**Kick-off: grinding robot arm for concrete products**

We sell grinding machines for precast concrete through dealers. Their customers still dress edges and seams by hand, in wet dust. They want a six-axis robot arm that carries a disc grinder, works two shifts in a locked cell, and can be looked after by a dealer's mechanic.

We plan 300 a year. Works cost should stay near €32,000, without the control cabinet, which another team supplies with 400 V three-phase.

What it must do:
- Carry 50 kg at the tool flange, grinder and its fittings included, at a reach of 2,050 mm from the base's axis to the wrist centre.
- Work in every direction round its base with no dead sector, and also behind itself over the top.
- Tilt the tool at least 110° either way, and turn it at least 300° either way about the flange.
- Move its three main axes at 150°/s or more and its wrist axes at 220°/s or more.
- Return to a point within ±0.1 mm.
- Weigh no more than 650 kg with the grinder, for our customers' cranes.
- Keep out dust and slurry: IP67 for forearm and wrist, IP54 for the rest.
- If control fails at full speed and power is cut, the base's rotation must end without damage to any large part.

What it must fit:
- Four M20 floor anchors on a 470 mm square.
- Tool flange to ISO 9409-1-100-6-M8, so that dealers can fit other tools.
- The grinding motor that our dealers stock: 2.2 kW, 2,870 rpm, foot holes 125 x 100 mm, shaft 24 x 50 mm, 80 mm above its feet. Discs have a 22.23 mm bore.

Service: one mechanic with hand tools and a hoist changes the whole grinding unit in 15 minutes. Lubricant must be renewable without opening a joint.

The designer's answer:

**What the load asks of each axis**

The worst case is the arm stretched level with the full 50 kg. The grinder's shaft will lie about 330 mm beyond the wrist centre. With J2 150 mm in front of the J1 axis, the load hangs 2.23 m from J2 and brings 50 × 9.81 × 2.23 = 1,090 N m. My mass estimates are 85 kg for the lower arm, 90 for the elbow, 20 for the forearm and 25 for the wrist. They add less than 1,900 N m. So J2 must hold about 3,000 N m all day.

J3 sees 670 N m from the load and about 360 from forearm and wrist, 1,030 in all. J4 and J5 see 50 × 9.81 × 0.35 = 172 N m. J6 sees about 50 N m if the tool's centre of mass lies 0.1 m off the flange's axis.

**A serial arm without a balancer**

A parallel link would let the J3 motor sit low, but a parallelogram collapses before half a turn, and the forearm has to go over the top. I put J3's drive at the elbow and let it turn from -190° to +80°. A balancer would relieve J2, at the cost of a cylinder, two pivots and their service. A bought reducer rated at 3,100 N m does without it, if only just, and only if my mass estimates hold.

The links are 870 mm from J2 to J3, a 170 mm offset, and 1,016 mm on to the wrist centre. Reach is 150 + 870 + √(170² + 1,016²) = 2,050 mm.

The three wrist motors weigh 5 kg each. At the wrist, a metre further out, they would add 15 × 9.81 × 1.03 = 150 N m to J2 and use up its margin, and they would sit in the slurry. They go behind the elbow. J4's reducer sits in the elbow's front, so the whole forearm rolls, and J5 and J6 are driven by a tube and a shaft inside it.

**Drives**

Each joint gets a two-stage cycloidal reducer whose preloaded main bearings carry the link. That serves repeatability and saves separate joint bearings; only the yoke needs one more, with a seal, on its far side. Three motor sizes cover six axes, which serves the cost aim.

| Axis | Motor at standstill | Total ratio | Rated at joint | Needed | Speed |
|---|---|---|---|---|---|
| J1 | 30 N m | 131 | 2,300 N m | no gravity load | 175°/s |
| J2 | 30 | 136 | 3,100 | 3,000 | 175 |
| J3 | 12 | 136 | 1,380 | 1,030 | 175 |
| J4 | 4 | 94 | 280 | 172 | 250 |
| J5 | 4 | 92 | 265 | 172 | 250 |
| J6 | 4 | 57 | 160 | 50 | 355 |

The ratings allow for losses and stay within the reducers' own. J2 and J3 have the fastest motors: 175/6 × 136 = 3,970 rpm, under their limit of 4,000.

J5 and J6 are geared down 39:17 right at their motors. The long shafts then turn at 1,600 to 1,700 rpm at most, and the wrist's bevel gears can live in grease. The J6 shaft is only 12 mm thick. Taken as simply supported over 850 mm between its steady bearings, it whirls near 2,000 rpm, so those bearings have to stay. Three mitre pairs turn the drives round the corners. At 300 a year I buy these gears and make only the spur gears, in case-hardening steel, hobbed and superfinished.

**Castings heavy below, light above**

At this volume, sand castings repay their patterns and die-casting tools wouldn't. The base is grey iron, cored, with the J1 reducer on its deck and four 24 mm holes for the anchors. Turret and lower arm are ductile iron. From the elbow outward, where every kilogram loads J2, the castings are aluminium A356.

The lower arm stands on one side only. A fork would need a second bearing at each end. The single hollow beam is 152 x 98 mm at its waist with 10 mm walls. Even the full 3,100 N m gives less than 20 MPa there, so stiffness governs. The forearm is a cored tube with 8 mm walls. At its root 1,030 N m gives about 10 MPa.

Covers with compound shapes, round the shoulder motors and the J3 motor, are thin aluminium castings. Flat covers and brackets are laser-cut steel.

**No dead sector**

A fixed stop has width, so it would cost J1 some degrees. Instead a cast dog under the turret pushes over a pivoted pawl on the base. J1 passes 180° either way and is held before 182°.

The pawl comes to rest on a square steel tube. The drive's peak of 5,500 N m puts about 32 kN on it, which it bears. In an overrun it folds at an estimated 100 kN over 27 mm and takes 2.7 kJ. The stretched arm brings about 2.0 kJ with the 26 kg grinder. With 24 kg more at 2.38 m, it is ½ × 24 × (2.38 × 3.05)² = 0.6 kJ more. J2 and J3 end on rubber buffers.

**Cables and the grinder's hose**

The motor cables lie in the base as a loose flat coil, 1,520 mm long. J1 winds it like a clock spring instead of twisting it. They rise through a 62 mm bore in the J1 pipe, and those for J3 to J6 follow the outer side of the lower arm with free loops across J2 and J3.

The grinder's hose runs outside, through two guide rings, with a spring reel taking up its reserve. If it crossed J6 it would wrap round the wrist. A slip-ring swivel under the flange carries the current across, so the hose ends on the yoke and J6 keeps ±360°.

**The grinding unit**

The swivel and an adapter plate stay on the arm. Motor, disc and work sensor hang on a second plate, held by four M8 screws and located by two dowels. The mechanic undoes the screws and two plugs. An arbor holds the disc well out from the motor, and a thin nut lets the rim grind with the disc tilted 10° to 15°.

**Dust and lubricant**

The reducers' own lip seals close most of the turning gaps, and O-rings close the faces of reducers and motors. Both bolted flanges of the forearm are put together with flange sealant, since bare faces would let slurry in. The swivel is bought to IP67, because one to IP65 withstands jets of water but isn't made to lie under it. J1, and J4 with the elbow's gears, run in oil. The other four take grease. Every reducer has an inlet on one side and an outlet on the other, so new lubricant drives out the old.

**Assembly**

The base comes first, with pipe, crush tubes, pawl and J1 reducer, then turret, shoulder drives, lower arm and elbow. Forearm, shafts and wrist are built on a bench, because the screws between forearm and wrist must go in before the yoke covers them. That unit is bolted to the hub on J4's reducer by twelve screws. The J5 and J6 gears and the wrist motors follow from behind, then the tool, the harness and the last covers.

**Check against the brief**

- Payload 50 kg: not shown. On estimated masses J2 needs about 3,000 N m of its 3,100. This is the tightest drive. The links' masses must be worked out from the model before release, and if they come out higher, the links must get lighter or J2's reducer larger.
- Reach: met, 2,050 mm.
- All directions: met, ±180°. Behind itself: met, J3 goes to -190°. Over the connector box the controller must hold J2 short of its end.
- Tool tilt: met, ±125°. At the ends the yoke clears the wrist body by only about 2 mm as cast. Sand castings can vary by as much, so the yoke needs more room there, or J5 an end nearer the 110° asked for. With the disc turned back toward the forearm the controller must stop sooner; at 110° about 20 mm is left between them.
- Tool turn: met, ±360°.
- Speeds: met, 175°/s and at least 250°/s.
- Repeatability ±0.1 mm: to be tested.
- Two shifts: open. The life of the reducers' gears and main bearings has yet to be calculated for that duty, above all at J2.
- Mass: likely but unproven, about 587 kg with the grinder against 650, by estimate. The same sum of masses must confirm it, and the first arm goes on the scales.
- IP67 and IP54: to be tested. The forearm's flanges are sealed and the swivel is bought to IP67. It may cost more than one to IP65 and drag harder on J6, which is rated at 160 N m and needs 50 for the load.
- Safe end of rotation: missed as it stands. At full payload 2.6 kJ meets 2.7 kJ, so there is hardly any margin. The spinning J1 motor and its gear hold an estimated 0.7 kJ more, and the motor's brake may close too late to take it. Before release the stop must be made to take more than these estimated 3.3 kJ without damage to any large part, and pass a crash test at full payload, reach and speed. A stronger tube alone won't do. Over the same 27 mm it would have to fold at 122 kN, of which about 94 kN reach the dog. At 20 mm from its 36 mm neck they bend it with some 410 MPa, more than common ductile iron bears, and the present 100 kN already bring about 340. So dog, pawl and tube have to be worked out together. The tube must be renewed after an overrun.
- Anchors, flange, motor and disc: met. The anchor holes stand on a 470 mm square, the flange has six M8 on a 100 mm circle and a 63 mm pilot, the plate takes feet of 125 x 100 mm, the arbor a 24 x 50 mm shaft, and its spigot fits the 22.23 mm bore.
- Change in 15 minutes: to be tested.
- Lubricant without opening a joint: met.
- Cost: not costed, so €32,000 is neither met nor missed yet. Quotes for castings, reducers and motors have to settle that before release. Sand castings, three motor sizes, bought mitre gears and the missing balancer serve it.

The hose is the weak spot, and it stays open. Near the ends of J4 and J5 it bends on an estimated 43 mm, tighter than such conduit likes. Its guides must be moved, or the travel of J4 and J5 cut, until it bends no tighter than its maker allows. It is a wearing part, and programs shouldn't dwell there. But it carries the grinder's 400 V through wet slurry, where a worn cable could give someone a shock, so before release the cabinet must get a 30 mA residual-current breaker for it, which is not yet agreed. Four changes required before release are not in the model yet: it still has the 2.7 kJ stop, the hose's tight bend and the yoke's 2 mm gap at the ends of J5, and it lacks the breaker.

design.py (build123d, millimetres) builds the pieces and their assembly, and ends with product, the parts list, where each made piece names the folder of its shop programs. Its other words: bodies: what moves as one, the first standing still; joins: how the copies of a body hold; joints: a tree, each at 0 in the pose drawn; stops: copies that meet at the end of a range; couples: gears, screws, belts and cables; followers: pushed along until they touch; cables: drawn only; order: each copy with the way it comes from, and how far; show: about six seconds of the product at work; stands: false if it is held, hung or bolted down; mounted: what a wall, door or bench holds; pushed: stays until it is moved on; yearly: how many are made in a year; spec: the ratings, loads, sizes and flows of such a product; drives: what moves each axis; tools: tool points with their payload; harnesses: wires and cables with their ends, holds and runs, cut to length; tolerances: datums, sizes and fits that matter, by piece. Part 1 of 6:

FILE: design.py
"""Six-axis grinding robot: 50 kg payload, 2050 mm reach, dust covers, disc grinder on the flange."""
import math
from functools import cache
from typing import NamedTuple

from build123d import *


# ---------------------------------------------------------------- axes
# In each link's own frame, from the turret on, x runs forward, y along the J2 axis and z up; the base's front is at +y.
SHOULDER_OUT, SHOULDER_HIGH = 150, 565
LOWER_ARM_LONG = 870
ELBOW_OFFSET = 170
FOREARM_LONG = 1016
FLANGE_OUT = 175
J1_ANGLE, J2_ANGLE, J3_ANGLE, J5_ANGLE, J6_ANGLE = -120, 2, -5, 95, 30  # J1 from the base's front, the others from the link before
J2_AT, J3_AT, J4_AT, CENTRE = (SHOULDER_OUT, SHOULDER_HIGH), (0, LOWER_ARM_LONG), (0, ELBOW_OFFSET), (0, 0)

BASE = Location()
TURRET = Rot(0, 0, 90 + J1_ANGLE)
ARM = TURRET * Pos(SHOULDER_OUT, 0, SHOULDER_HIGH) * Rot(0, J2_ANGLE, 0)
ELBOW = ARM * Pos(0, 0, LOWER_ARM_LONG) * Rot(0, J3_ANGLE, 0)
FOREARM = ELBOW * Pos(0, 0, ELBOW_OFFSET)
WRIST = FOREARM * Pos(FOREARM_LONG, 0, 0)
YOKE = WRIST * Rot(0, J5_ANGLE, 0)
TOOL = YOKE * Pos(FLANGE_OUT, 0, 0) * Rot(0, -90, 0) * Rot(0, 0, J6_ANGLE)
LINKS = {"base": BASE, "turret": TURRET, "lower arm": ARM, "elbow": ELBOW, "forearm": FOREARM, "yoke": YOKE, "tool": TOOL}

# ---------------------------------------------------------------- shop standards
PITCH = {4: 0.7, 5: 0.8, 6: 1, 8: 1.25, 10: 1.5, 12: 1.75, 16: 2, 20: 2.5}
CLEARANCE = {4: 4.5, 5: 5.5, 6: 6.6, 8: 9, 10: 11, 12: 13.5, 20: 24}  # ISO 273
HEAD = {4: 7, 5: 8.5, 6: 10, 8: 13, 10: 16, 12: 18, 20: 30}  # ISO 4762
HEX_KEY = {4: 3, 5: 4, 6: 5, 8: 6, 10: 8, 12: 10, 20: 17}
COUNTERBORE = {4: 8, 5: 10, 6: 11, 8: 15, 10: 18, 12: 20, 20: 42}
DRILL_POINT, JIG_POINT = 140, 118
STOCK, LIGHT_STOCK = 3, 2  # left on large and on small castings for machining
LEAD_IN = 0.5
FIT = 0.04  # comes off small pilots and sliding shafts
PILOT_FIT = 0.1  # comes off the large pilots of reducers and links
PRESS = 0.012  # of a bearing's inner ring on an m5 journal
SLIDE = 0.012  # of its outer ring in an H7 seat
DRAFT = 1.5
DOWEL, DOWEL_LONG, DOWEL_DEEP = 6, 16, 9  # clock the joints that carry an axis' zero
GASKET, GASKET_GAP = 1, 0.8  # flat rubber, as cut and as squeezed
SPONGE, SPONGE_GAP = 5, 3.2  # closed-cell foam on a face that stays as cast, likewise
CORD, GROOVE_WIDE, GROOVE_DEEP = 2, 2.7, 1.5  # face O-rings


def polar(radius, degrees, centre=CENTRE):
    return centre[0] + radius * math.cos(math.radians(degrees)), centre[1] + radius * math.sin(math.radians(degrees))


def ring(circle, count, centre=CENTRE, without=()):
    """A bolt circle, half a step off the first axis."""
    return [polar(circle / 2, (k + 0.5) * 360 / count, centre) for k in range(count) if k not in without]


def corners(wide, high, centre=CENTRE, degrees=0):
    slant = math.degrees(math.atan2(high, wide))
    return [polar(math.hypot(wide, high) / 2, a + degrees, centre) for a in (slant, 180 - slant, 180 + slant, -slant)]


def span(a0, a1, b0, b1):
    return [(a0, b0), (a1, b0), (a1, b1), (a0, b1)]


def inset(outline, by):
    """An anticlockwise outline with every side moved inward."""
    moved = []
    for before, point, after in zip(outline[-1:] + outline[:-1], outline, outline[1:] + outline[:1]):
        a, b = (Vector(point) - Vector(before)).normalized(), (Vector(after) - Vector(point)).normalized()
        mitre = (a + b) * (by / max(1 + a.dot(b), 1e-9))
        moved.append((point[0] - mitre.Y, point[1] + mitre.X))
    return moved


class Cut(NamedTuple):
    """A machined feature along one axis, from its mouth to its floor; at lists the other two coordinates."""
    kind: str  # face, seat, spigot (a face round a chamfered island), pocket (at is its outline, d twice its corner radius), drill, counterbore, ream or tap
    axis: str
    at: list
    d: float
    mouth: float
    floor: float
    void: float = 0  # diameter that is open already
    island: float = 0  # diameter that stays standing
    frame: Location = Location()
    point: float = DRILL_POINT

    @property
    def up(self):
        return 1 if self.mouth > self.floor else -1


class Bolts(NamedTuple):
    """A set of cap screws: their heads bear at head, their threads begin at joint."""
    link: str
    axis: str
    at: list
    size: int
    long: int
    head: float
    joint: float
    frame: Location = Location()

    @property
    def up(self):
        return 1 if self.head > self.joint else -1

    def holes(self, sunk_from=None):
        through = Cut("drill", self.axis, self.at, CLEARANCE[self.size], self.head, self.joint - self.up, frame=self.frame)
        if sunk_from is None:
            return [through]
        return [Cut("counterbore", self.axis, self.at, COUNTERBORE[self.size], sunk_from, self.head, frame=self.frame), through]

    def threads(self, through=None):
        end = self.head - self.up * self.long if through is None else through
        return [Cut("tap", self.axis, self.at, self.size, self.joint, end - self.up * 2.2 * PITCH[self.size], frame=self.frame)]


def upright(cuts, centre=CENTRE, zero=0, sense=1):
    """The same features on a round piece that is drawn about its own z axis."""
    return [c._replace(axis="Z", at=[(a - centre[0], b - centre[1]) for a, b in c.at], mouth=(c.mouth - zero) * sense, floor=(c.floor - zero) * sense, frame=Location()) for c in cuts]


# ---------------------------------------------------------------- bought drives
class Servo(NamedTuple):
    square: float
    flange: float
    pilot: float
    circle: float
    screw: int
    stator: float
    brake: float
    cap: float
    cap_d: float
    shaft: float
    shaft_long: float
    key: float
    end_screw: int
    socket: tuple


LARGE_SERVO = Servo(174, 16, 114.3, 200, 12, 177, 30, 45, 118, 32, 58, 10, 8, (35, 68))
ELBOW_SERVO = Servo(130, 12, 110, 145, 8, 150, 35, 45, 80, 24, 50, 8, 6, (25, 50))
WRIST_SERVO = Servo(90, 8, 80, 100, 6, 120, 30, 40, 54, 14, 32, 5, 5, (17, 35))
SOCKET_HIGH, SHAFT_SHOULDER, MOTOR_SPIGOT = 8, 4, 3
KEY_PROUD = {4: 1.5, 5: 2, 6: 2.5, 8: 3, 10: 3}  # DIN 6885


class Reducer(NamedTuple):
    """A cycloidal unit; heights count from the carrier's output face."""
    carrier: float
    nose: float
    flange: float
    pilot: float
    flange_from: float
    flange_to: float
    body: float
    high: float
    sun: float
    cranks: float  # diameter over the three crank gears

    @property
    def crank_circle(self):
        return (self.cranks + self.sun + 1) / 2


J1_REDUCER = Reducer(290, 330, 390, 330, 10, 83, 92, 105, 98, 268)
J2_REDUCER = Reducer(240, 270, 325, 278, 18, 45, 82, 95, 46, 200)
J3_REDUCER = Reducer(180, 204, 256, 210, 8, 42, 73, 85, 36, 150)
J4_REDUCER = Reducer(128, 144, 190, 150, 14, 47, 67, 80, 50, 112)
J5_REDUCER = Reducer(120, 150, 190, 150, 12, 34, 48, 58, 25, 90)
J6_REDUCER = Reducer(90, 104, 134, 106, 7, 23, 34, 42, 16, 76)
J1_FACE, J2_FACE, J3_FACE, J4_FACE, J5_FACE, J6_FACE = 195, 60, 104, 182, -58, 163  # output faces, each along its axis
FACE_SEALS = {J1_REDUCER: 270, J2_REDUCER: 215, J3_REDUCER: 160, J4_REDUCER: 115, J5_REDUCER: 111, J6_REDUCER: 61}  # O-rings under the carriers, through which the lubricant passes
J1_RATIO, J2_RATIO, J3_RATIO, J4_RATIO, J5_RATIO, J6_RATIO = 36, 136, 136, 63, 40, 25

# ---------------------------------------------------------------- gearing
# The J1 pair (13 m/s) and the elbow's three pairs (15 m/s at most) run in oil. J5 and J6 are reduced at their motors, so that in the wrist's grease
# the mitres run at 4.5 m/s at most and the cross gears at 7. All made flanks are superfinished in a vibratory bowl after hardening.
BACKLASH = 0.12
J1_MODULE, CENTRE_TEETH, J1_PINION_TEETH = 3, 80, 22
MODULE, J4_TEETH, J4_PINION_TEETH, STACK_TEETH, STACK_PINION_TEETH, CROSS_TEETH = 2, 55, 37, 39, 17, 45
STACK_RATIO, STACK_CENTRES = STACK_TEETH / STACK_PINION_TEETH, MODULE * (STACK_TEETH + STACK_PINION_TEETH) / 2
GEAR_WIDE, STEM_D, STEM_BORE = 14, 27, 20
J6_GEAR_AT, J5_GEAR_AT, J4_GEAR_AT = -33, -7, 18  # rear faces of the stacked gears
J4_INPUT, J4_HUB_END, J4_SET_SCREW_AT = 45, 56, 46
TUBE_D, TUBE_BORE, SHAFT_D = 25, 15, 12
TUBE_BODY, TUBE_TRACK, TUBE_RELIEF, GEAR_FIT = 32, 28, 27, 0.02  # the tube steps down toward both ends, so that nothing is pushed over a seat or a seal's track
TUBE_KEY, SHAFT_KEY = 6, 4
KEY_LONG, KEY_HIGH, KEY_SUNK = {TUBE_KEY: 16, SHAFT_KEY: 12}, 4, 2.5  # DIN 6885; the tube's keys have the low form of its part 3
LARGE_SET_AT, SMALL_SET_AT, SMALL_KEY_AT = 46, 25.5, 23
LARGE_MITRE = (26, 8, TUBE_D, 40, 54, TUBE_KEY, LARGE_SET_AT)  # teeth, face, bore, hub, mounting distance, key and set screw, its station
SMALL_MITRE = (18, 7, SHAFT_D, 22, 30, SHAFT_KEY, SMALL_SET_AT)
TUBE_FROM, TUBE_TO = 2, FOREARM_LONG - SMALL_MITRE[4]
SHAFT_FROM, SHAFT_TO = -40, FOREARM_LONG - 15
TUBE_KEYS, SHAFT_KEYS = (14, FOREARM_LONG - LARGE_SET_AT), (-22, FOREARM_LONG - SMALL_KEY_AT)
NEEDLE_BEARING_BORE = 12  # shaft diameter, inside the needles
NEEDLE_BEARING_OD = 16  # outside diameter, once pressed in
NEEDLE_BEARING_L = 14  # width
NEEDLE_BEARING_NEEDLE = 1.5  # needle diameter
NEEDLE_BEARING_N = 22  # needles
NEEDLE_BEARING_WALL = 0.5  # cup wall
CUP_PRESS = 0.02
SHAFT_SHIM = 2
SHAFT_SHIM_AT = TUBE_TO - SHAFT_SHIM
SHAFT_BEARING_AT = SHAFT_SHIM_AT - 5  # a ball bearing locates the J6 shaft both ways, right behind its mitre gear; it lies clear in a recess, and so takes thrust only
SNAP_THICK, SNAP_WIDE, SNAP_GAP, SNAP_SLOT, SNAP_GROOVE = 1, 1.75, 4, 1.1, 21.6  # snap ring SB 21, which shuts that recess
MITRE_BEARING_AT = SHAFT_BEARING_AT - 0.5  # a sealed needle bearing behind it takes the gear's radial load
STEADY_DEEP = 60
STEADIES = [(TUBE_FROM, 1), (TUBE_TO, -1)]
TUBE_SEAL = (TUBE_TRACK, 40, 7)
CROSS_OUT = MODULE * CROSS_TEETH  # from the J5 axis to the second cross shaft
CROSS_BEARING_AT, CROSS_GEAR_AT, CROSS_WIDE = 34, 78, 10
BEARINGS = {"6801": (12, 21, 5), "6804": (20, 32, 7), "6808": (40, 52, 7), "6809": (45, 58, 7), "6906": (30, 47, 9), "6305": (25, 62, 17), "3201": (12, 32, 16)}
NECK_BEARING_AT, NECK_SHOULDER = -73, -56
CIRCLIP_THICK, CIRCLIP_SLOT, CIRCLIP_GROOVE = 1.2, 1.3, 23.9  # DIN 471 for 25
LARGE_SHIM = 0.8  # ground to suit, which sets the backlash of the large mitres
WAVE_HIGH = 1.6  # of the wave washer that takes up the gear stack's end play; free, it is 3
J1_MOTOR_AT = polar(J1_MODULE * (CENTRE_TEETH + J1_PINION_TEETH) / 2, 255)
J4_MOTOR_AT = (0, ELBOW_OFFSET + MODULE * (J4_TEETH + J4_PINION_TEETH) / 2)
J5_MOTOR_AT, J6_MOTOR_AT = (STACK_CENTRES, ELBOW_OFFSET), (-STACK_CENTRES, ELBOW_OFFSET)
J3_MOTOR_TURN = 60

# ---------------------------------------------------------------- base
FOOT_WIDE, FOOT_LONG, FOOT_HIGH, ANCHOR_SQUARE = 535, 550, 30, 470
DECK_TOP, DECK_FACE, DECK_UNDER = J1_FACE + 4, J1_FACE + 3.5, 168  # it is faced under the turning J1 case
BOX_BACK, BOX_TOP = -373, 212
ROOF_UNDER = 150
BOX_SECTION = [(-212, -STOCK), (212, -STOCK), (207, 158), (150, BOX_TOP), (-150, BOX_TOP), (-207, 158)]
BOX_SHOULDERS = [*BOX_SECTION[:2], (206, 184), (180, BOX_TOP), (-180, BOX_TOP), (-206, 184)]  # it flares toward the deck
PLATE_OUTLINE = [(-208, 22), (208, 22), (206, 157), (149, 210), (-149, 210), (-206, 157)]
SHEET, PLATE, BRACKET_THICK = 3, 4, 6  # plain, tapped M4 and tapped M6
PLATE_BACK = BOX_BACK - SPONGE_GAP
PLATE_FACE, PLATE_OPENING = PLATE_BACK - PLATE, inset(PLATE_OUTLINE, 17)
SOCKETS_AT, BATTERY_AT, SENSOR_SOCKET_AT = [(88, 98), (158, 95)], (-40, 105), (-130, 168)
SOCKET_NAMES, SOCKET_PITCHES = ("Power", "Signal"), (130, 103)  # between the screws of housings 24 B and 16 B, DIN EN 175301-801
EARTH_FACE, EARTH_HIGH, TERMINAL, EARTH_WASHER = -356, 164, 1, 0.7
EARTH_PAD = Cut("pocket", "Y", span(-36, 36, ROOF_UNDER - 2, 180), 0, EARTH_FACE - 0.4, EARTH_FACE)
CONDUIT_BLOCK, CONDUIT_BLOCK_TOP = span(190, 266, BOX_BACK, -272), 150
BUTTRESS_OUT, BUTTRESS_HALF, BUTTRESS_TOP, RIB_AT, POCKET_FLOOR = 262, 125, 160, 72, 241
SIDE_POCKETS = [span(y0, y1, FOOT_HIGH + 8, BUTTRESS_TOP - 16) for y0, y1 in ((-112, -RIB_AT - 12), (12 - RIB_AT, RIB_AT - 12), (RIB_AT + 12, 112))]
SLANT_BLOCK = Pos(252, 84, 180) * Rot(0, 56, 0)  # x runs down its face
SLANT_LONG, SLANT_WIDE = 92, 104
FLOOR_FLATS, FLOOR_SEAT, LINER = 494, 10, 1
GUARD_AT, GUARD_WIDE, GUARD_TOP = -325, 222, 290
PIPE_D, PIPE_BORE, PIPE_FLANGE, PIPE_FOOT, PIPE_TOP = 70, 62, 104, J1_FACE - 14, 347
STOP_ANGLE = 12  # pawl and dog both stand this far round from their link's centre line
STOP_TURN = Rot(0, 0, STOP_ANGLE)
PAWL_AT, PAWL_LONG, PAWL_SWING, PAWL_FLOOR = (0, -322), 113, 23, 182  # it swings aside, so that J1 passes 180 degrees either way and stops short of 182
PAWL_HUB, PAWL_NOSE, PAWL_THICK, PIVOT_D, PIVOT_LONG = 40, 24, 54, 20, 80
PAWL_BARREL, PAWL_HIGH = 50, 68
PAWL_TAPER = math.degrees(math.asin((PAWL_HUB - PAWL_NOSE) / 2 / PAWL_LONG))
PIVOT_SEAT = PAWL_FLOOR + PAWL_HIGH + 0.5 - PIVOT_LONG
# The pawl then lies on the end of a square tube. This bears the drive's peak (32 kN) unharmed; in an overrun it folds at about 100 kN over 27 mm,
# which takes 2.7 kJ, and is renewed. The stretched arm brings 2.0 with the grinder, but up to 3.3 at full payload with the spinning J1 motor, so the stop must still be made to take more
CRUSH_WIDE, CRUSH_WALL, CRUSH_LONG, CRUSH_AT, CRUSH_SWING = 30, 3, 60, 75, 42
CRUSH_TUBES = [STOP_TURN * Pos(*PAWL_AT, PAWL_FLOOR) * Rot(0, 0, side * (PAWL_TAPER - PAWL_SWING)) * Pos(side * PAWL_HUB / 2, CRUSH_AT, 0) * Rot(0, 0, 90 - 90 * side) for side in (1, -1)]
CRUSH_SCREW_AT = (CRUSH_LONG - 10, 0)

# ---------------------------------------------------------------- turret
DISC_D, DISC_UNDER, DISC_RIM, DISC_TOP, DOME_TOP = 436, J1_FACE + J1_REDUCER.flange_to, 290, 302, 350
J1_PAD, J1_PAD_OUTLINE = 362, span(-128, 49, -231, -68)
TUB_LAND, TUB_LAND_OUTLINE, TUB_SPONGE = J1_PAD - 7, span(-140, 61, -248, -52), 10  # a foam frame lies on it, round the pad
CHEEK_D, CHEEK_NEAR, CHEEK_FAR, J2_PAD = 356, -20, J2_FACE - J2_REDUCER.flange_to, -52
DOG_AT, DOG_D, DOG_END, DOG_NECK, DOG_ROOT = 224, 36, BOX_TOP + 7, 248, 46  # the J1 stop dog is cast on
DOG_IN, DOG_OUT = J1_REDUCER.flange / 2 + 4, DOG_AT + DOG_D / 2 + 1
ZERO_PIN, J1_ZERO = 6, (226, 28)  # J1 to J3 are mastered by a pin through two reamed holes, at a radius and an angle, and J4 to J6 by marks
ZERO_TURN, J1_ZERO_AT = Rot(0, 0, J1_ZERO[1]), polar(J1_ZERO[0], J1_ZERO[1] + 90)
ZERO_SCREWS, ZERO_DOWELS = ([(208, -y), (208, y)] for y in (7.5, 18.5))
PIPE_COVER, PIPE_GROMMET, PIPE_GROMMET_AT = span(-62, 48, -48, 62), 44, (10, 0)
HANGER_SECTION, HANGER_EDGE, HANGER_AT, HANGER_END, LOOP_HIGH = (10, 25), 2, (-20, 0), 20, 34  # a bar reaches down the pipe and carries the inner end of the J1 loop
J2_STOPS, LUG_FACES, BUFFER_SIDE = (-93, 138), (24, 92), 46  # the angles at which the arm's lug meets its buffers, and its faces there
BUFFER, SMALL_BUFFER = (54, 22, 10), (30, 12, 8)  # diameter, height, stud
J2_BUFFERS = [Pos(SHOULDER_OUT, BUFFER_SIDE, SHOULDER_HIGH) * Rot(0, angle, 0) * Pos(face + side * BUFFER[1], 0, out) * Rot(0, -side * 90, 0)
              for angle, face, side, out in zip(J2_STOPS[::-1], LUG_FACES[::-1], (1, -1), (210, 250))]
COVER_WALL, COVER_TOP, COVER_FRONT, COVER_SIDE = 5, 660, 262, -312
COVER_PLAN = [(COVER_FRONT, J2_PAD), (-140, J2_PAD), (-140, -255), (55, COVER_SIDE), (215, COVER_SIDE), (COVER_FRONT, -279)]
COVER_KNEE, COVER_SLANTS = (0, -197, 473), (56, 34)  # the flange between tub and hood has a steep and a shallow part
COVER_JOINTS = [Pos(*COVER_KNEE) * Rot(slant, 0, 0) for slant in COVER_SLANTS]
COVER_FLANGES = [span(-158, 280, 0, 243), [(-34, -156), (280, -156), (280, 0), (-158, 0), (-158, -84)]]
COVER_CHIN = Plane(origin=(COVER_FRONT, 0, 460), z_dir=(0.94, 0, -0.34))
HOOD_FACETS = [Plane(origin=(*COVER_PLAN[-1], 535), z_dir=(0.8, -0.34, -0.49)), Plane(origin=(50, COVER_SIDE, COVER_TOP), z_dir=(-0.25, -0.24, 0.94))]
TUB_FLANGE, HOOD_FLANGE, TUB_PAD = 7, 4, 7
TUB_GLAND_AT, TUB_GLAND_D, TURRET_SHELF = (-100, 610), 44, 402
GLAND_LONG, ENCODER_CABLE, LARGE_CABLE = 14, 6.1, 12.5
TUB_WAYS = {"M1": ((-9.5, 0), LARGE_CABLE), "E1": ((0, 13), ENCODER_CABLE), "M2": ((9.5, 0), LARGE_CABLE), "E2": ((0, -13), ENCODER_CABLE)}  # each cable has a hole of its own in the gland

# ---------------------------------------------------------------- lower arm
ARM_OUTER, ARM_PARTING, ARM_WALL = 205, 150, 10
ARM_ROWS = [(10, 140, 64, 176), (94, 128, 65, 196), (178, 107, 71, 203), (262, 90, 81, 204), (346, 81, 94, 204), (430, 78, 103, 204),
            (514, 76, 106, 204), (598, 76, 106, 204), (682, 79, 106, 203), (766, 89, 107, 197), (850, 98, 108, 180)]  # along, half width, inner and outer face
LOWER_HUB_D, LOWER_CAP_D, LOWER_MOUTH, LOWER_FLOOR, LOWER_RELIEF = 300, 228, 198, 86, 136
UPPER_HUB_D, UPPER_CAP_D, UPPER_MOUTH, UPPER_FLOOR, UPPER_RELIEF = 216, 172, 144, 126, 104
HUB_SEAT, RELIEF_DEEP = 4, 8  # both hubs are faced, and then turn 1 mm from their reducers' cases
ARM_PAD = 207
ARM_CLIPS_AT, DUCT_FROM, DUCT_TO = (230, 530), 275, 485
J3_STOPS, J3_LUG_TURN, J3_LUG_OUT, J3_LUG_SIZE, J3_BUFFER_SIDE = (-192, 82), 35, 178, (42, 28), 126  # the elbow's lug meets a buffer at these angles
J3_BUFFERS = [Pos(0, J3_BUFFER_SIDE, LOWER_ARM_LONG) * Rot(0, angle - J3_LUG_TURN, 0) * Rot(flip, 0, 0) * Pos(J3_LUG_OUT, 0, -J3_LUG_SIZE[1] / 2 - SMALL_BUFFER[1]) for angle, flip in zip(J3_STOPS[::-1], (0, 180))]
BUFFER_LUG_FACE, BUFFER_LUG_RECESS = 109, [(84, 666), (110, 705), (84, 733)]
J2_ZERO, J3_ZERO = (171, 66), (140, -75)

# ---------------------------------------------------------------- elbow
J3_BOSS_D, J3_SEAT, J4_SEAT = 264, J3_FACE - J3_REDUCER.flange_to, J4_FACE - J4_REDUCER.flange_to
GEARBOX_BACK, GEARBOX_SIDE, GEARBOX_TOP, MOTOR_PLATE_BACK = -35, 100, 316, -55
GEARBOX_OUTLINE = [(-GEARBOX_SIDE, 125), (GEARBOX_SIDE, 125), (GEARBOX_SIDE, 232), (52, GEARBOX_TOP), (-52, GEARBOX_TOP), (-GEARBOX_SIDE, 232)]
GEARBOX_SLANT = math.degrees(math.atan2(GEARBOX_TOP - GEARBOX_OUTLINE[2][1], GEARBOX_SIDE - GEARBOX_OUTLINE[3][0]))
GEARBOX_ROOM = [(-89, 137), (89, 137), (89, 195), (43, 222), (43, 305), (-43, 305), (-43, 222), (-89, 195)]
GEARBOX_FLANGE, GEARBOX_ROOM_END, WAIST_D = -18, 40, 160
GEARBOX_SKIN = [(0, 106), (46, 110), (85, 128), (98, 164), (97, 206), (83, 251), (58, 296), (30, 312), (0, 314)]  # half of its pear-shaped section
GEARBOX_ROWS = [(-24, 0), (-2, 0), (20, 0), (42, 0.05), (64, 0.45), (86, 1)]  # station, and how far the section has drawn in to the round waist
BELLY_D, BELLY_ROOM, BELLY_END = 114, 90, 28  # round the J5 and J6 gears
GEARBOX_DOWELS = [(-68, 256), (68, 256)]
BRACKET_PAD, BRACKET_NEAR, BRACKET_FAR, BRACKET_END = 275, -89, 207, 385
ELBOW_COVER = [(138, -90), (138, 6), (-8, 90), (-81, 84), (-142, 25), (-142, -70), (-68, -110)]
ELBOW_LID = [(122, -92), (122, 15), *ELBOW_COVER[2:]]
COVER_CREASE, COVER_END, LID = -245, -276, 3
ELBOW_GLAND_AT, ELBOW_GLAND_D, TOOL_SOCKETS_AT = (-150, -22), 34, [(-86, -22), (-40, -42)]
ELBOW_WAYS = {"M3": ((-8, 0), 9.5), "E3": ((0, 10), ENCODER_CABLE), "tool": ((0, -10), 5), "spindle": ((8.5, 0), 8)}
HATCH, HATCH_THICK = span(-243, -112, -81, -1), 2
JUNCTION_AT, JUNCTION_SIZE, JUNCTION_BACK, JUNCTION_LID, JUNCTION_FRONT = (3, 164), (130, 88), -150, -203, -215

# ---------------------------------------------------------------- forearm and wrist
HUB_D, HUB_END, HUB_BORE, HUB_WEB = 174, 240, 122, 198
ROOT_FLANGE, FOREARM_END, NOSE_D = 254, 850, 144
FOREARM_SKIN = [(138, ROOT_FLANGE + STOCK), (138, 560), (134, 630), (120, 730), (114, 765), (118, 796), (NOSE_D, 818)]  # diameter, station
FOREARM_ROOM = [(108, 230), (108, 262), (122, 280), (122, 560), (118, 630), (98, 765), (94, 822), (50, 834), (50, 860)]
FOREARM_BOSSES, BOSS_TOP = [(x, y) for x in (470, 683) for y in (-20, 20)], 78
ROOT_CIRCLE = 157
ROOT_DOWEL, NOSE_DOWEL = polar(ROOT_CIRCLE / 2, 105), (60, 0)
NOSE_CIRCLE, NOSE_FACE = 122, NOSE_D + 8  # the screws of the wrist joint stand above and below, where a straight driver passes the waist of the J5 drum
WRIST_BACK = FOREARM_END - FOREARM_LONG
WRIST_NECK = [(NOSE_D, -141), (100, -124), (78, -90), (76, -20)]
WRIST_BLENDS = (12, 30, 120)  # at its first three corners
DRUM_D, DRUM_BORE, DRUM_FAR, SPIGOT_D = 120, 84, 62, BEARINGS["6809"][0]
DRUM_WAIST, DRUM_FLANGE = 92, -38
WRIST_SEAL, SEAL_RING_AT, SEAL_RING_WIDE, SEAL_BOSS = (50, 65, 8), 59, 10, 76
YOKE_D, YOKE_SEAT, YOKE_INNER = 196, J5_FACE - J5_REDUCER.flange_from, -54
WRIST_CAP_SEAT, CAP_RIM, CAP_HIGH, CAP_FACE_D, CAP_CORE = J5_FACE - J5_REDUCER.flange_to, 7, 33, 116, 146
CAP_BLEND = 38.5  # the radius of its dome, from the face to the rim
CAP_PORT = Rot(0, -30, 0) * Pos(-CAP_FACE_D / 2, WRIST_CAP_SEAT - CAP_HIGH + CAP_BLEND, 0) * Rot(0, 0, 50)
J6_SEAT = J6_FACE - J6_REDUCER.flange_to
CASE_SEAT, CASE_JOINT, CASE_END, CASE_WIDE = 68, 76, 94, 116
CASE_OUTLINE = corners(CROSS_OUT + CASE_WIDE, CASE_WIDE, (CROSS_OUT / 2, 0))
FLANGE_D, FLANGE_CIRCLE, FLANGE_PILOT, FLANGE_DOWEL = 125, 100, 63, 8  # ISO 9409-1-100-6-M8
DIAMOND_LONG, DIAMOND_SHANK = 16, 8.5  # the pins that clock swivel and adapter
FLANGE_ROOM = (56, 9)  # diameter and floor of the recess that spreads the grease over the J6 carrier
WRIST_PORT, WRIST_PORT_TOP = Rot(131, 0, 0), 76

# ---------------------------------------------------------------- grinder
SWIVEL_D, SWIVEL_CORE, SWIVEL_HIGH, SWIVEL_RING = 160, 116, 53, (4, 42)  # a slip-ring swivel under the flange, so that the hose ends on the yoke and J6 turns free of it
SWIVEL_INLETS = [(FLANGE_OUT + 28, y, -22) for y in (-90, -107)]  # feeler and grinder, in the yoke
SWIVEL_OUTLETS = [(-30, y, -SWIVEL_HIGH - 11) for y in (94, 76)]  # and in the tool
ADAPTER, TOOL_PLATE = 12, 10  # the adapter stays on the swivel; the plate comes off it with the whole tool, by four screws
ADAPTER_UNDER = -SWIVEL_HIGH - ADAPTER
TOOL_UNDER = ADAPTER_UNDER - TOOL_PLATE
ADAPTER_OUTLINE = span(-104, 104, -112, 63)
TOOL_OUTLINE = [(-78, -213), (78, -213), (104, -112), (104, 63), (-104, 63), (-104, -56), (-131, -68), (-131, -108), (-104, -120)]
SPINDLE_HIGH, SPINDLE_SHOULDER, GRINDER_D, GRINDER_LONG, COWL_LONG = 80, -247, 158, 330, 45
SPINDLE_Z = TOOL_UNDER - SPINDLE_HIGH
SPINDLE_D, SPINDLE_LONG, GRINDER_FOOT = 24, 50, 14
DRAW_SCREW, DRAW_LONG, DRAW_HEAD, SPINDLE_TAPPED = 8, 60, 95, 19  # into the shaft's centre hole, DIN 332 DS M8
TOOL_DOWELS = [(-90, -20), (90, -20)]  # reamed through adapter and plate together
GRINDER_FEET = corners(125, 100, (0, SPINDLE_SHOULDER + 50 + 100 / 2))  # IEC 60072 frame 80
GRINDER_SOCKET = (-92, 22, -172)
ARBOR_LONG, DISC_WIDE, DISC_THICK, DISC_BORE, NUT_D = 126, 195, 5, 22.23, 44
HOSE_AT, HOSE_TILT, HOSE_SEAT = (183, -112), 24, YOKE_SEAT + 1  # the middle of the tool clamp, in the yoke
BEND_FROM, BEND_RADIUS, BEND_SWEEP, BEND_BORE = 20, 56, 90, 30  # a rigid elbow leads the hose into the clamp
HOSE_D, HOSE_SOCKET = 34, 16
POST_AT, POST_SECTION, POST_TIP = (-118, -88), (20, 35), -232
FEELER_LOW, FEELER_LONG = -224, 70
FEELER_SOCKET = (POST_AT[0] - 17, POST_AT[1] + 28, FEELER_LOW + 56)  # M12
EYE_AT, POST_EYE = (0, 36, SPINDLE_Z - 86), POST_TIP + 11
EYE_D, EYE_WIRE, EYE_HIGH = 28, 8, 18  # DIN 580 M8
RING_D, RING_WIRE = 42, 3

# ---------------------------------------------------------------- clips and clamps
CLIP_BAND, CLIP_THICK, CLIP_LINER, CLIP_TAB = 15, 1, 1.8, 2.2


class Clip(NamedTuple):
    """A P-clip to DIN 3016: its bore, and the straight and the round part of its liner."""
    d: float
    run: float
    arc: float

    @property
    def high(self):
        return self.d / 2 + CLIP_LINER + CLIP_THICK

    @property
    def reach(self):
        return self.d / 2 + 11.2  # to its screw, so that a key passes the loop


LARGE_CLIP, SMALL_CLIP, BRANCH_CLIP = Clip(35, 11, 308), Clip(28, 10, 304), Clip(25, 9, 301)
CLAMP_BORE, CLAMP_HIGH, CLAMP_WIDE, CLAMP_SCREWS = 40, 54, 32, 62
GUIDE_BORE, GUIDE_RIM, GUIDE_MIDDLE, GUIDE_EAR, GUIDE_SCREWS = 58, 18, 32, 10, 74
FRONT_GUIDE = Pos(445, -103, 252) * Rot(0, 0, 124) * Rot(38, 0, 0)  # its ring, which turns the hose down beside the forearm
GUIDE_ARM, GUIDE_ARM_AT = (310, 412), 233
RETRACTOR_AT, RETRACTOR_D, RETRACTOR_HIGH, RETRACTOR_EARS = (13, -14), 64, 20, 76
BASE_POST, BASE_POST_END = (195, -40), 125  # radius and angle of a post under the deck, and the height of its lower end
LARGE_CLIPS = {  # each stands on z = 0 with its bundle along y
    "Base clip": ("base", Rot(0, 0, BASE_POST[1]) * Pos(BASE_POST[0], 0, BASE_POST_END) * Rot(0, 180, 0)),
    "Hanger clip": ("turret", Pos(HANGER_AT[0] - HANGER_SECTION[0] / 2, 0, LOOP_HIGH) * Rot(0, -90, 0)),
    "Turret clip": ("turret", Pos(-82, 78, TURRET_SHELF) * Rot(0, 0, 30)),
    "Foot clip": ("base", Pos(250, BOX_BACK, 125) * Rot(90, 0, 222)),
    "Tub clip": ("turret", Pos(COVER_PLAN[1][0], -105, 430) * Rot(70, -90, 0)),
}
SMALL_CLIPS = {
    "Shoulder clip": ("turret", Pos(-5, BRACKET_FAR + BRACKET_THICK, 410) * Rot(-90, 0, 45)),
    "Lower clip": ("lower arm", Pos(0, ARM_PAD, ARM_CLIPS_AT[0]) * Rot(-90, 0, 0)),
    "Upper clip": ("lower arm", Pos(0, ARM_PAD, ARM_CLIPS_AT[1]) * Rot(-90, 0, 0)),
    "Elbow clip": ("elbow", Pos(95, BRACKET_FAR + BRACKET_THICK, 200) * Rot(-90, 0, 30)),
    "Top clip": ("elbow", Pos(150, 72, BRACKET_PAD + BRACKET_THICK) * Rot(0, 0, -80)),
    "Plate clip": ("elbow", Pos(MOTOR_PLATE_BACK + 10, 44, GEARBOX_TOP) * Rot(0, 0, -90)),
}
BRANCH_CLIPS = {"Wall clip": ("turret", Pos(-105, J2_PAD, 435) * Rot(-90, 0, 35))}
CLIPS = {**LARGE_CLIPS, **SMALL_CLIPS, **BRANCH_CLIPS}
CLIP_SIZE = {name: size for table, size in ((LARGE_CLIPS, LARGE_CLIP), (SMALL_CLIPS, SMALL_CLIP), (BRANCH_CLIPS, BRANCH_CLIP)) for name in table}
# The hose slides through two rings and draws on a reserve loop over the wrist motors; the retractor pulls it back as far as its end stop, where it is drawn
GUIDES = {"Rear guide": ("elbow", Pos(280, -34, BRACKET_PAD + BRACKET_THICK) * Rot(0, 0, 70))}
CLAMPS = {
    "Elbow clamp": ("elbow", Pos(10, *GEARBOX_OUTLINE[-1]) * Rot(GEARBOX_SLANT, 0, 0) * Pos(0, 50, 0) * Rot(0, 0, 48)),
    "Tool clamp": ("yoke", Pos(HOSE_AT[0], HOSE_SEAT - BRACKET_THICK, HOSE_AT[1]) * Rot(90, 0, -HOSE_TILT)),
}
HOSE_ELBOW = YOKE * CLAMPS["Tool clamp"][1]
BEND_MOUTH = Pos(BEND_RADIUS, -BEND_FROM, CLAMP_HIGH / 2) * Rot(0, 0, BEND_SWEEP) * Pos(-BEND_RADIUS, 0, 0)  # in the tool clamp
HOLDERS = {"Large clip": LARGE_CLIPS, "Small clip": SMALL_CLIPS, "Branch clip": BRANCH_CLIPS, "Large liner": LARGE_CLIPS, "Small liner": SMALL_CLIPS, "Branch liner": BRANCH_CLIPS, "Hose clamp": CLAMPS, "Hose guide": GUIDES}

# ---------------------------------------------------------------- screws
# Class 12.9. Threadlocker on every thread, which also seals the through holes and plugs of the baths, and liquid gasket under the heads of the carriers' screws and
# under floor plate, pipe cover, tub, hood, elbow cover, hatch, motor plate, gear case, gear cover, bearing sleeve and both flanges of the forearm are not drawn
BOLTS = {
    "Floor plate screw": Bolts("base", "Z", [polar(FLOOR_FLATS / 2 - 7.5, a) for a in range(0, 360, 45)], 5, 12, FLOOR_SEAT - LINER - SHEET, FLOOR_SEAT),
    "Earth screw": Bolts("base", "Y", [(-22, EARTH_HIGH), (22, EARTH_HIGH)], 6, 12, EARTH_FACE - TERMINAL - EARTH_WASHER, EARTH_FACE),  # dry, over a toothed washer and a ring terminal, on a face that is ground bright
    "Plate earth screw": Bolts("base", "Y", [(-170, 62)], 6, 8, PLATE_FACE - TERMINAL - EARTH_WASHER, PLATE_FACE),
    "Pipe screw": Bolts("base", "Z", ring(88, 4), 5, 12, PIPE_FOOT + 5, PIPE_FOOT - GASKET_GAP),
    "J1 carrier screw": Bolts("base", "Z", [polar(120, a + b) for a in (60, 180, 300) for b in (-22.5, -7.5, 7.5, 22.5)], 12, 110, J1_FACE + J1_REDUCER.body, J1_FACE),
    "Connector plate screw": Bolts("base", "Y", inset(PLATE_OUTLINE, 9) + [(0, 31), (0, 201)], 6, 16, PLATE_FACE, BOX_BACK),
    "Socket screw": Bolts("base", "Y", [p for at, pitch in zip(SOCKETS_AT, SOCKET_PITCHES) for p in corners(32, pitch, at)], 4, 8, PLATE_FACE - 4, PLATE_FACE),
    "Battery box screw": Bolts("base", "Y", corners(96, 72, BATTERY_AT), 4, 8, PLATE_FACE - 4, PLATE_FACE),
    "Sensor socket screw": Bolts("base", "Y", corners(28, 28, SENSOR_SOCKET_AT), 4, 8, PLATE_FACE - 3, PLATE_FACE),
    "Guard screw": Bolts("base", "Z", [(-130, GUARD_AT), (130, GUARD_AT)], 6, 12, BOX_TOP + PLATE, BOX_TOP),
    "Crush tube screw": Bolts("base", "Z", [tuple((frame * Pos(*CRUSH_SCREW_AT)).position)[:2] for frame in CRUSH_TUBES], 5, 12, PAWL_FLOOR + CRUSH_WALL, PAWL_FLOOR),
    "J1 case screw": Bolts("turret", "Z", ring(362, 20, without=(0, 1, 12, 13, 14, 15, 19)), 12, 30, DISC_RIM, DISC_UNDER),
    "Zero block screw": Bolts("turret", "Z", ZERO_SCREWS, 8, 25, DISC_RIM, DISC_UNDER, ZERO_TURN),
    "Pipe cover screw": Bolts("turret", "Z", inset(PIPE_COVER, 8), 5, 12, DOME_TOP + COVER_WALL, DOME_TOP),
    "Hanger screw": Bolts("turret", "Z", [(HANGER_AT[0], y) for y in (-7, 7)], 5, 16, DOME_TOP + COVER_WALL, DOME_TOP),
    "J1 motor screw": Bolts("turret", "Z", ring(LARGE_SERVO.circle, 4, J1_MOTOR_AT), 12, 30, J1_PAD + LARGE_SERVO.flange, J1_PAD),
    "J2 motor screw": Bolts("turret", "Y", ring(LARGE_SERVO.circle, 4, J2_AT), 12, 30, J2_PAD - LARGE_SERVO.flange, J2_PAD),
    "J2 case screw": Bolts("turret", "Y", ring(304, 16, J2_AT), 12, 45, J2_FACE - J2_REDUCER.flange_from, CHEEK_FAR),
    "Tub screw": Bolts("turret", "Y", [polar(130, a, J2_AT) for a in (146, 168, 240, 300)], 8, 16, J2_PAD - COVER_WALL, J2_PAD),
    "Hood screw": Bolts("turret", "Z", [(x, y) for x in (-149, 271) for y in (10, 87, 170, 232)], 5, 10, HOOD_FLANGE, 0, COVER_JOINTS[0]),
    "Hood foot screw": Bolts("turret", "Z", [(-149, -70), (-45, -130), (46, -148), (126, -148), (206, -148), (271, -144), (271, -70)], 5, 10, HOOD_FLANGE, 0, COVER_JOINTS[1]),
    "Turret bracket screw": Bolts("turret", "Z", [(-45, 135), (10, 135)], 6, 14, DOME_TOP + BRACKET_THICK, DOME_TOP),
    "J2 carrier screw": Bolts("lower arm", "Y", ring(170, 18), 12, 45, LOWER_FLOOR, J2_FACE),
    "J3 carrier screw": Bolts("lower arm", "Y", ring(122, 18, J3_AT), 10, 40, UPPER_FLOOR, J3_FACE),
    "Lower cap screw": Bolts("lower arm", "Y", ring(213, 6), 5, 12, ARM_OUTER + SHEET, ARM_OUTER),
    "Upper cap screw": Bolts("lower arm", "Y", ring(158, 4, J3_AT), 5, 12, ARM_OUTER + SHEET, ARM_OUTER),
    "Duct screw": Bolts("lower arm", "Y", span(-40, 40, DUCT_FROM + 20, DUCT_TO - 20), 5, 10, ARM_PAD + 2, ARM_PAD),
    "J3 case screw": Bolts("elbow", "Y", ring(233, 12), 10, 40, J3_SEAT + 23, J3_SEAT),
    "J3 motor screw": Bolts("elbow", "Y", [polar(ELBOW_SERVO.circle / 2, J3_MOTOR_TURN + 45 + 90 * k) for k in range(4)], 8, 25, -ELBOW_SERVO.flange, 0),
    "J4 case screw": Bolts("elbow", "X", ring(171, 12, J4_AT), 8, 45, J4_FACE - J4_REDUCER.flange_from, J4_SEAT),
    "Motor plate screw": Bolts("elbow", "X", [(s * y, z) for s in (-1, 1) for y, z in ((88, 228), (56, 232), (56, 285))] + [(0, ELBOW_OFFSET - (BELLY_D + BELLY_ROOM) / 4)], 6, 30, MOTOR_PLATE_BACK, GEARBOX_BACK),
    "Wrist motor screw": Bolts("elbow", "X", [p for at in (J4_MOTOR_AT, J5_MOTOR_AT, J6_MOTOR_AT) for p in ring(WRIST_SERVO.circle, 4, at)], 6, 20, MOTOR_PLATE_BACK - WRIST_SERVO.flange, MOTOR_PLATE_BACK),
    "Elbow cover screw": Bolts("elbow", "Y", [(-104, 22), (-80, -72), (98, -28), (80, -70)], 6, 16, -COVER_WALL, 0),
    "Lid screw": Bolts("elbow", "Y", inset(ELBOW_LID, 7) + [(54, 46), (28, -94)], 5, 12, COVER_END - GASKET_GAP - LID, COVER_END),
    "Tool socket screw": Bolts("elbow", "X", [p for at in TOOL_SOCKETS_AT for p in corners(28, 28, at)], 4, 8, ELBOW_COVER[0][0] + 3, ELBOW_COVER[0][0]),
    "Hatch screw": Bolts("elbow", "X", inset(HATCH, 8), 5, 8, ELBOW_COVER[0][0] + HATCH_THICK, ELBOW_COVER[0][0]),
    "Elbow bracket screw": Bolts("elbow", "Z", [(117, -45), (117, 0), (117, 45)], 6, 16, BRACKET_PAD + BRACKET_THICK, BRACKET_PAD),
    "Retractor screw": Bolts("elbow", "Z", [polar(RETRACTOR_EARS / 2, a, RETRACTOR_AT) for a in (0, 180)], 5, 8, GEARBOX_TOP + 2, GEARBOX_TOP),
    "Front guide screw": Bolts("elbow", "Y", [(322, GUIDE_ARM_AT), (348, GUIDE_ARM_AT)], 6, 16, BRACKET_NEAR - GUIDE_EAR, BRACKET_NEAR),
    "Junction bracket screw": Bolts("elbow", "Y", [(-5, 213), (45, 213)], 6, 16, -GEARBOX_SIDE - PLATE, -GEARBOX_SIDE),
    "Junction box screw": Bolts("elbow", "Y", [(-12, 140), (42, 140)], 4, 8, JUNCTION_BACK - 3, JUNCTION_BACK),
    "Junction lid screw": Bolts("elbow", "Y", corners(116, 74, JUNCTION_AT), 4, 16, JUNCTION_FRONT + 4, JUNCTION_LID),
    "J4 carrier screw": Bolts("forearm", "X", ring(104, 12), 8, 30, HUB_WEB, J4_FACE),
    "Forearm screw": Bolts("forearm", "X", [polar(ROOT_CIRCLE / 2, a) for a in range(0, 360, 30)], 8, 30, ROOT_FLANGE, HUB_END),
    "Wrist screw": Bolts("forearm", "X", [polar(NOSE_CIRCLE / 2, a) for a in (63, 81, 99, 117, 261, 279, 297)], 8, 35, FOREARM_END + 18, FOREARM_END),
    "J5 carrier screw": Bolts("forearm", "Y", ring(104, 12), 6, 60, J5_FACE - J5_REDUCER.body, J5_FACE, Pos(FOREARM_LONG, 0, 0)),
    "J5 case screw": Bolts("yoke", "Y", ring(175, 12), 6, 40, WRIST_CAP_SEAT - CAP_RIM, YOKE_SEAT),
    "J6 case screw": Bolts("yoke", "X", ring(122, 8), 5, 20, J6_SEAT + 10, J6_SEAT),
    "Gear case screw": Bolts("yoke", "Y", [(75, -18), (75, 18), (108, -24), (108, 24)], 5, 12, CASE_SEAT + 3, CASE_SEAT),
    "Gear cover screw": Bolts("yoke", "Y", [polar(53, a, (CROSS_OUT * (abs(a) < 90), 0)) for a in (-150, -95, -85, -30, 30, 85, 95, 150)], 4, 25, CASE_END, CASE_JOINT),
    "J6 carrier screw": Bolts("tool", "Z", ring(77, 8), 6, 16, 7, FLANGE_OUT - J6_FACE),
    "Adapter screw": Bolts("tool", "Z", ring(FLANGE_CIRCLE, 6), 8, 80, ADAPTER_UNDER, 0),
    "Tool plate screw": Bolts("tool", "Z", span(-92, 92, -98, 50), 8, 20, TOOL_UNDER, ADAPTER_UNDER),
    "Grinder screw": Bolts("tool", "Z", GRINDER_FEET, 8, 25, ADAPTER_UNDER, TOOL_UNDER),
    "Hose bracket screw": Bolts("yoke", "Y", [(111, -24), (111, 24)], 6, 16, HOSE_SEAT - BRACKET_THICK, HOSE_SEAT),
    "Swivel screw": Bolts("yoke", "Y", [(FLANGE_OUT - 10, -65)], 6, 16, HOSE_SEAT - BRACKET_THICK, HOSE_SEAT),  # keeps the swivel's ring from turning
    "Post screw": Bolts("tool", "Z", [(POST_AT[0], POST_AT[1] + s * 9) for s in (-1, 1)], 6, 25, ADAPTER_UNDER, TOOL_UNDER),
    "Feeler screw": Bolts("tool", "X", [(POST_AT[1] + s * 10, FEELER_LOW + 30) for s in (-1, 1)], 4, 16, POST_AT[0] - 18, POST_AT[0] - 10),
    **{f"{name} screw": Bolts(link, "Z", [(CLIP_SIZE[name].reach, 0)], 6, 10, CLIP_TAB, 0, place) for name, (link, place) in CLIPS.items()},
    **{f"{name} screw": Bolts(link, "Z", [(-CLAMP_SCREWS / 2, 0), (CLAMP_SCREWS / 2, 0)], 6, 60 if name == "Tool clamp" else 65, CLAMP_HIGH, 0, place) for name, (link, place) in CLAMPS.items()},
    **{f"{name} screw": Bolts(link, "Z", [(-GUIDE_SCREWS / 2, GUIDE_RIM), (GUIDE_SCREWS / 2, GUIDE_RIM)], 6, 16, GUIDE_EAR, 0, place) for name, (link, place) in GUIDES.items()},
}
ANCHORS = Bolts("base", "Z", corners(ANCHOR_SQUARE, ANCHOR_SQUARE), 20, 60, FOOT_HIGH - 2, 0)  # they belong to the foundation
CENTRE_GEAR_BOLTS = Bolts("turret", "Z", ring(87, 8), 5, 25, 320, 305)
# New lubricant enters on one side of each reducer and drives the old out on the other. J1 and the elbow's gearbox with J4 take gear oil ISO VG 150
# by a filler plug, the others semi-fluid grease NLGI 00 by a nipple
OILED = ("J1", "J4")
INLETS = {
    "J1": ("turret", Cut("tap", "Z", [(60, 95)], 12, DOME_TOP, 332)),
    "J2": ("turret", Cut("tap", "Z", [(SHOULDER_OUT, -33)], 6, SHOULDER_HIGH + 162, SHOULDER_HIGH + 150)),
    "J3": ("elbow", Cut("tap", "X", [(22, 0)], 6, -J3_BOSS_D / 2 - 3, -124)),
    "J4": ("elbow", Cut("tap", "Z", [(30, 27)], 12, GEARBOX_TOP, 299)),
    "J5": ("forearm", Cut("tap", "Z", [(-122, 0)], 6, WRIST_PORT_TOP, WRIST_PORT_TOP - 10, frame=Pos(FOREARM_LONG, 0, 0) * WRIST_PORT)),
    "J6": ("tool", Cut("tap", "X", [(0, FLANGE_ROOM[1])], 6, FLANGE_D / 2, FLANGE_D / 2 - 8, frame=Rot(0, 0, 45))),
}

OUTLETS = {
    "J1": ("base", Cut("tap", "X", [(0, 177)], 12, -258.6, -242)),
    "J2": ("lower arm", Cut("tap", "Z", [(0, J2_FACE + RELIEF_DEEP - 1)], 8, 2.5 - LOWER_HUB_D / 2, 15 - LOWER_HUB_D / 2, frame=Rot(0, 10, 0))),
    "J3": ("lower arm", Cut("tap", "X", [(J3_FACE + RELIEF_DEEP - 1, LOWER_ARM_LONG)], 8, 2.2 - UPPER_HUB_D / 2, 15 - UPPER_HUB_D / 2)),
    "J4": ("forearm", Cut("tap", "Z", [(190, 0)], 8, HUB_D / 2, 75, frame=Rot(-30, 0, 0))),
    "J5": ("yoke", Cut("tap", "X", [CENTRE], 8, -CAP_BLEND, 20 - CAP_BLEND, frame=CAP_PORT)),
    "J6": ("yoke", Cut("tap", "Z", [(124, 0)], 8, J6_REDUCER.flange / 2, 55)),
    "gearbox": ("elbow", Cut("tap", "Y", [(20, 160)], 8, GEARBOX_SIDE, 85)),  # also the oil's level, with the forearm level
    "cross gears": ("yoke", Cut("tap", "X", [(CASE_JOINT + 8, 0)], 8, -CASE_WIDE / 2, 13 - CASE_WIDE / 2)),
}
HUB_HOLES = [Cut("tap", "Y", ring(circle, 4, at), 8, floor + 2, floor - 11) for circle, at, floor in ((96, CENTRE, LOWER_FLOOR), (56, J3_AT, UPPER_FLOOR))]  # the arm's clamping holes are plugged
BASE_DRAIN = ("base", Cut("tap", "Y", [(50, FLOOR_SEAT + 5)], 8, FOOT_LONG / 2 - 0.3, FOOT_LONG / 2 - 12))  # lets condensate out
PORTS = {"Grease nipple": [INLETS[axis] for axis in ("J2", "J3", "J5")],
         "Flush nipple": [INLETS["J6"]],  # it turns with the flange, and passes under the swivel's lug
         "Oil plug": [OUTLETS["J1"], *[INLETS[axis] for axis in OILED]],
         "Outlet plug": [port for name, port in OUTLETS.items() if name != "J1"],
         "Hub plug": [("lower arm", c._replace(at=[at])) for c in HUB_HOLES for at in c.at],
         "Breather": [BASE_DRAIN]}


def grease_way(port, floor, d=None):
    """A port's thread, and the hole that leads on from it to the bath."""
    return [port[1], port[1]._replace(kind="drill", d=d or port[1].d - 2, floor=floor, point=JIG_POINT)]


def holes(name, sunk_from=None):
    return BOLTS[name].holes(sunk_from)


def spot_faces(name, sunk_from):
    return holes(name, sunk_from)[0]


def drilled_from(name, mouth, floor):
    """Bolt holes that are drilled before their faces are machined."""
    return holes(name)[0]._replace(mouth=mouth, floor=floor)


def threads(name, through=None):
    return BOLTS[name].threads(through)


def clamping(axis, at, top, under):
    """Holes by which a casting is screwed down on the mill."""
    return [Cut("drill", axis, at, CLEARANCE[5], top, under - 1)]


def zero_mark(axis, at, face):
    """One of two dots that stand in line when their axis is at zero."""
    return [Cut("drill", axis, [at], 3, face, face - math.copysign(1.5, face))]


def in_wrist(cuts):
    """Features given along the forearm, for the wrist body, whose origin is the wrist centre."""
    return [c._replace(frame=Pos(-FOREARM_LONG, 0, 0) * c.frame) for c in cuts]


# ---------------------------------------------------------------- features
WAY = {"X": Vector(1, 0, 0), "Y": Vector(0, 1, 0), "Z": Vector(0, 0, 1)}
ACROSS = {"X": Plane.YZ, "Y": Plane.XZ, "Z": Plane.XY}
CUT = Mode.SUBTRACT


def level(axis, station):
    return Plane(origin=WAY[axis] * station, x_dir=ACROSS[axis].x_dir, z_dir=ACROSS[axis].z_dir)


def along(axis, at=CENTRE, station=0, sense=1):
    """The place of something drawn about z that lies along an axis."""
    return Plane(origin=level(axis, station).from_local_coords(at), x_dir=ACROSS[axis].x_dir, z_dir=WAY[axis] * sense).location


def outline_sketch(plane, outline, radius=0):
    with BuildSketch(plane) as sketch:
        with BuildLine():
            Polyline(*outline, close=True)
        make_face()
        if radius:
            fillet(sketch.vertices(), radius)
    return sketch.sketch


def slab(outline, axis, start, end, radius=0, mode=Mode.ADD):
    extrude(outline_sketch(level(axis, start), outline, radius), amount=end - start, dir=WAY[axis], mode=mode)


def blend(rows, axis, mode=Mode.ADD):
    """A loft through rows of (station, outline, corner radius)."""
    loft([outline_sketch(level(axis, station), outline, radius) for station, outline, radius in rows], ruled=True, mode=mode)


def revolved(profile):
    with BuildPart() as body:
        revolve(outline_sketch(Plane.XZ, [(d / 2, z) for d, z in profile]), Axis.Z)
    return body.part


def turned(profile, axis="Z", at=(CENTRE,), mode=Mode.ADD, frame=Location()):
    """Revolves a closed profile of (diameter, station) at each place."""
    body = revolved(profile)
    with Locations(*[frame * along(axis, p) for p in at]):
        add(body, mode=mode)


def boss(d, start, end, axis="Z", at=(CENTRE,), mode=Mode.ADD, frame=Location()):
    turned([(0, start), (d, start), (d, end), (0, end)], axis, at, mode, frame)


def bore(d, start, end, axis="Z", at=(CENTRE,)):
    boss(d, start, end, axis, at, CUT)


def tap_drill(cut):
    """Diameter and floor of the hole that is drilled for a tap or a reamer."""
    if cut.kind == "tap":
        return round(cut.d - PITCH[cut.d] + 0.01, 1), cut.floor - cut.up * 1.7 * PITCH[cut.d]
    return (round(cut.d - 0.2, 1), cut.floor - cut.up) if cut.kind == "ream" else (cut.d, cut.floor)


def point_long(d, point=DRILL_POINT):
    return d / 2 / math.tan(math.radians(point / 2))
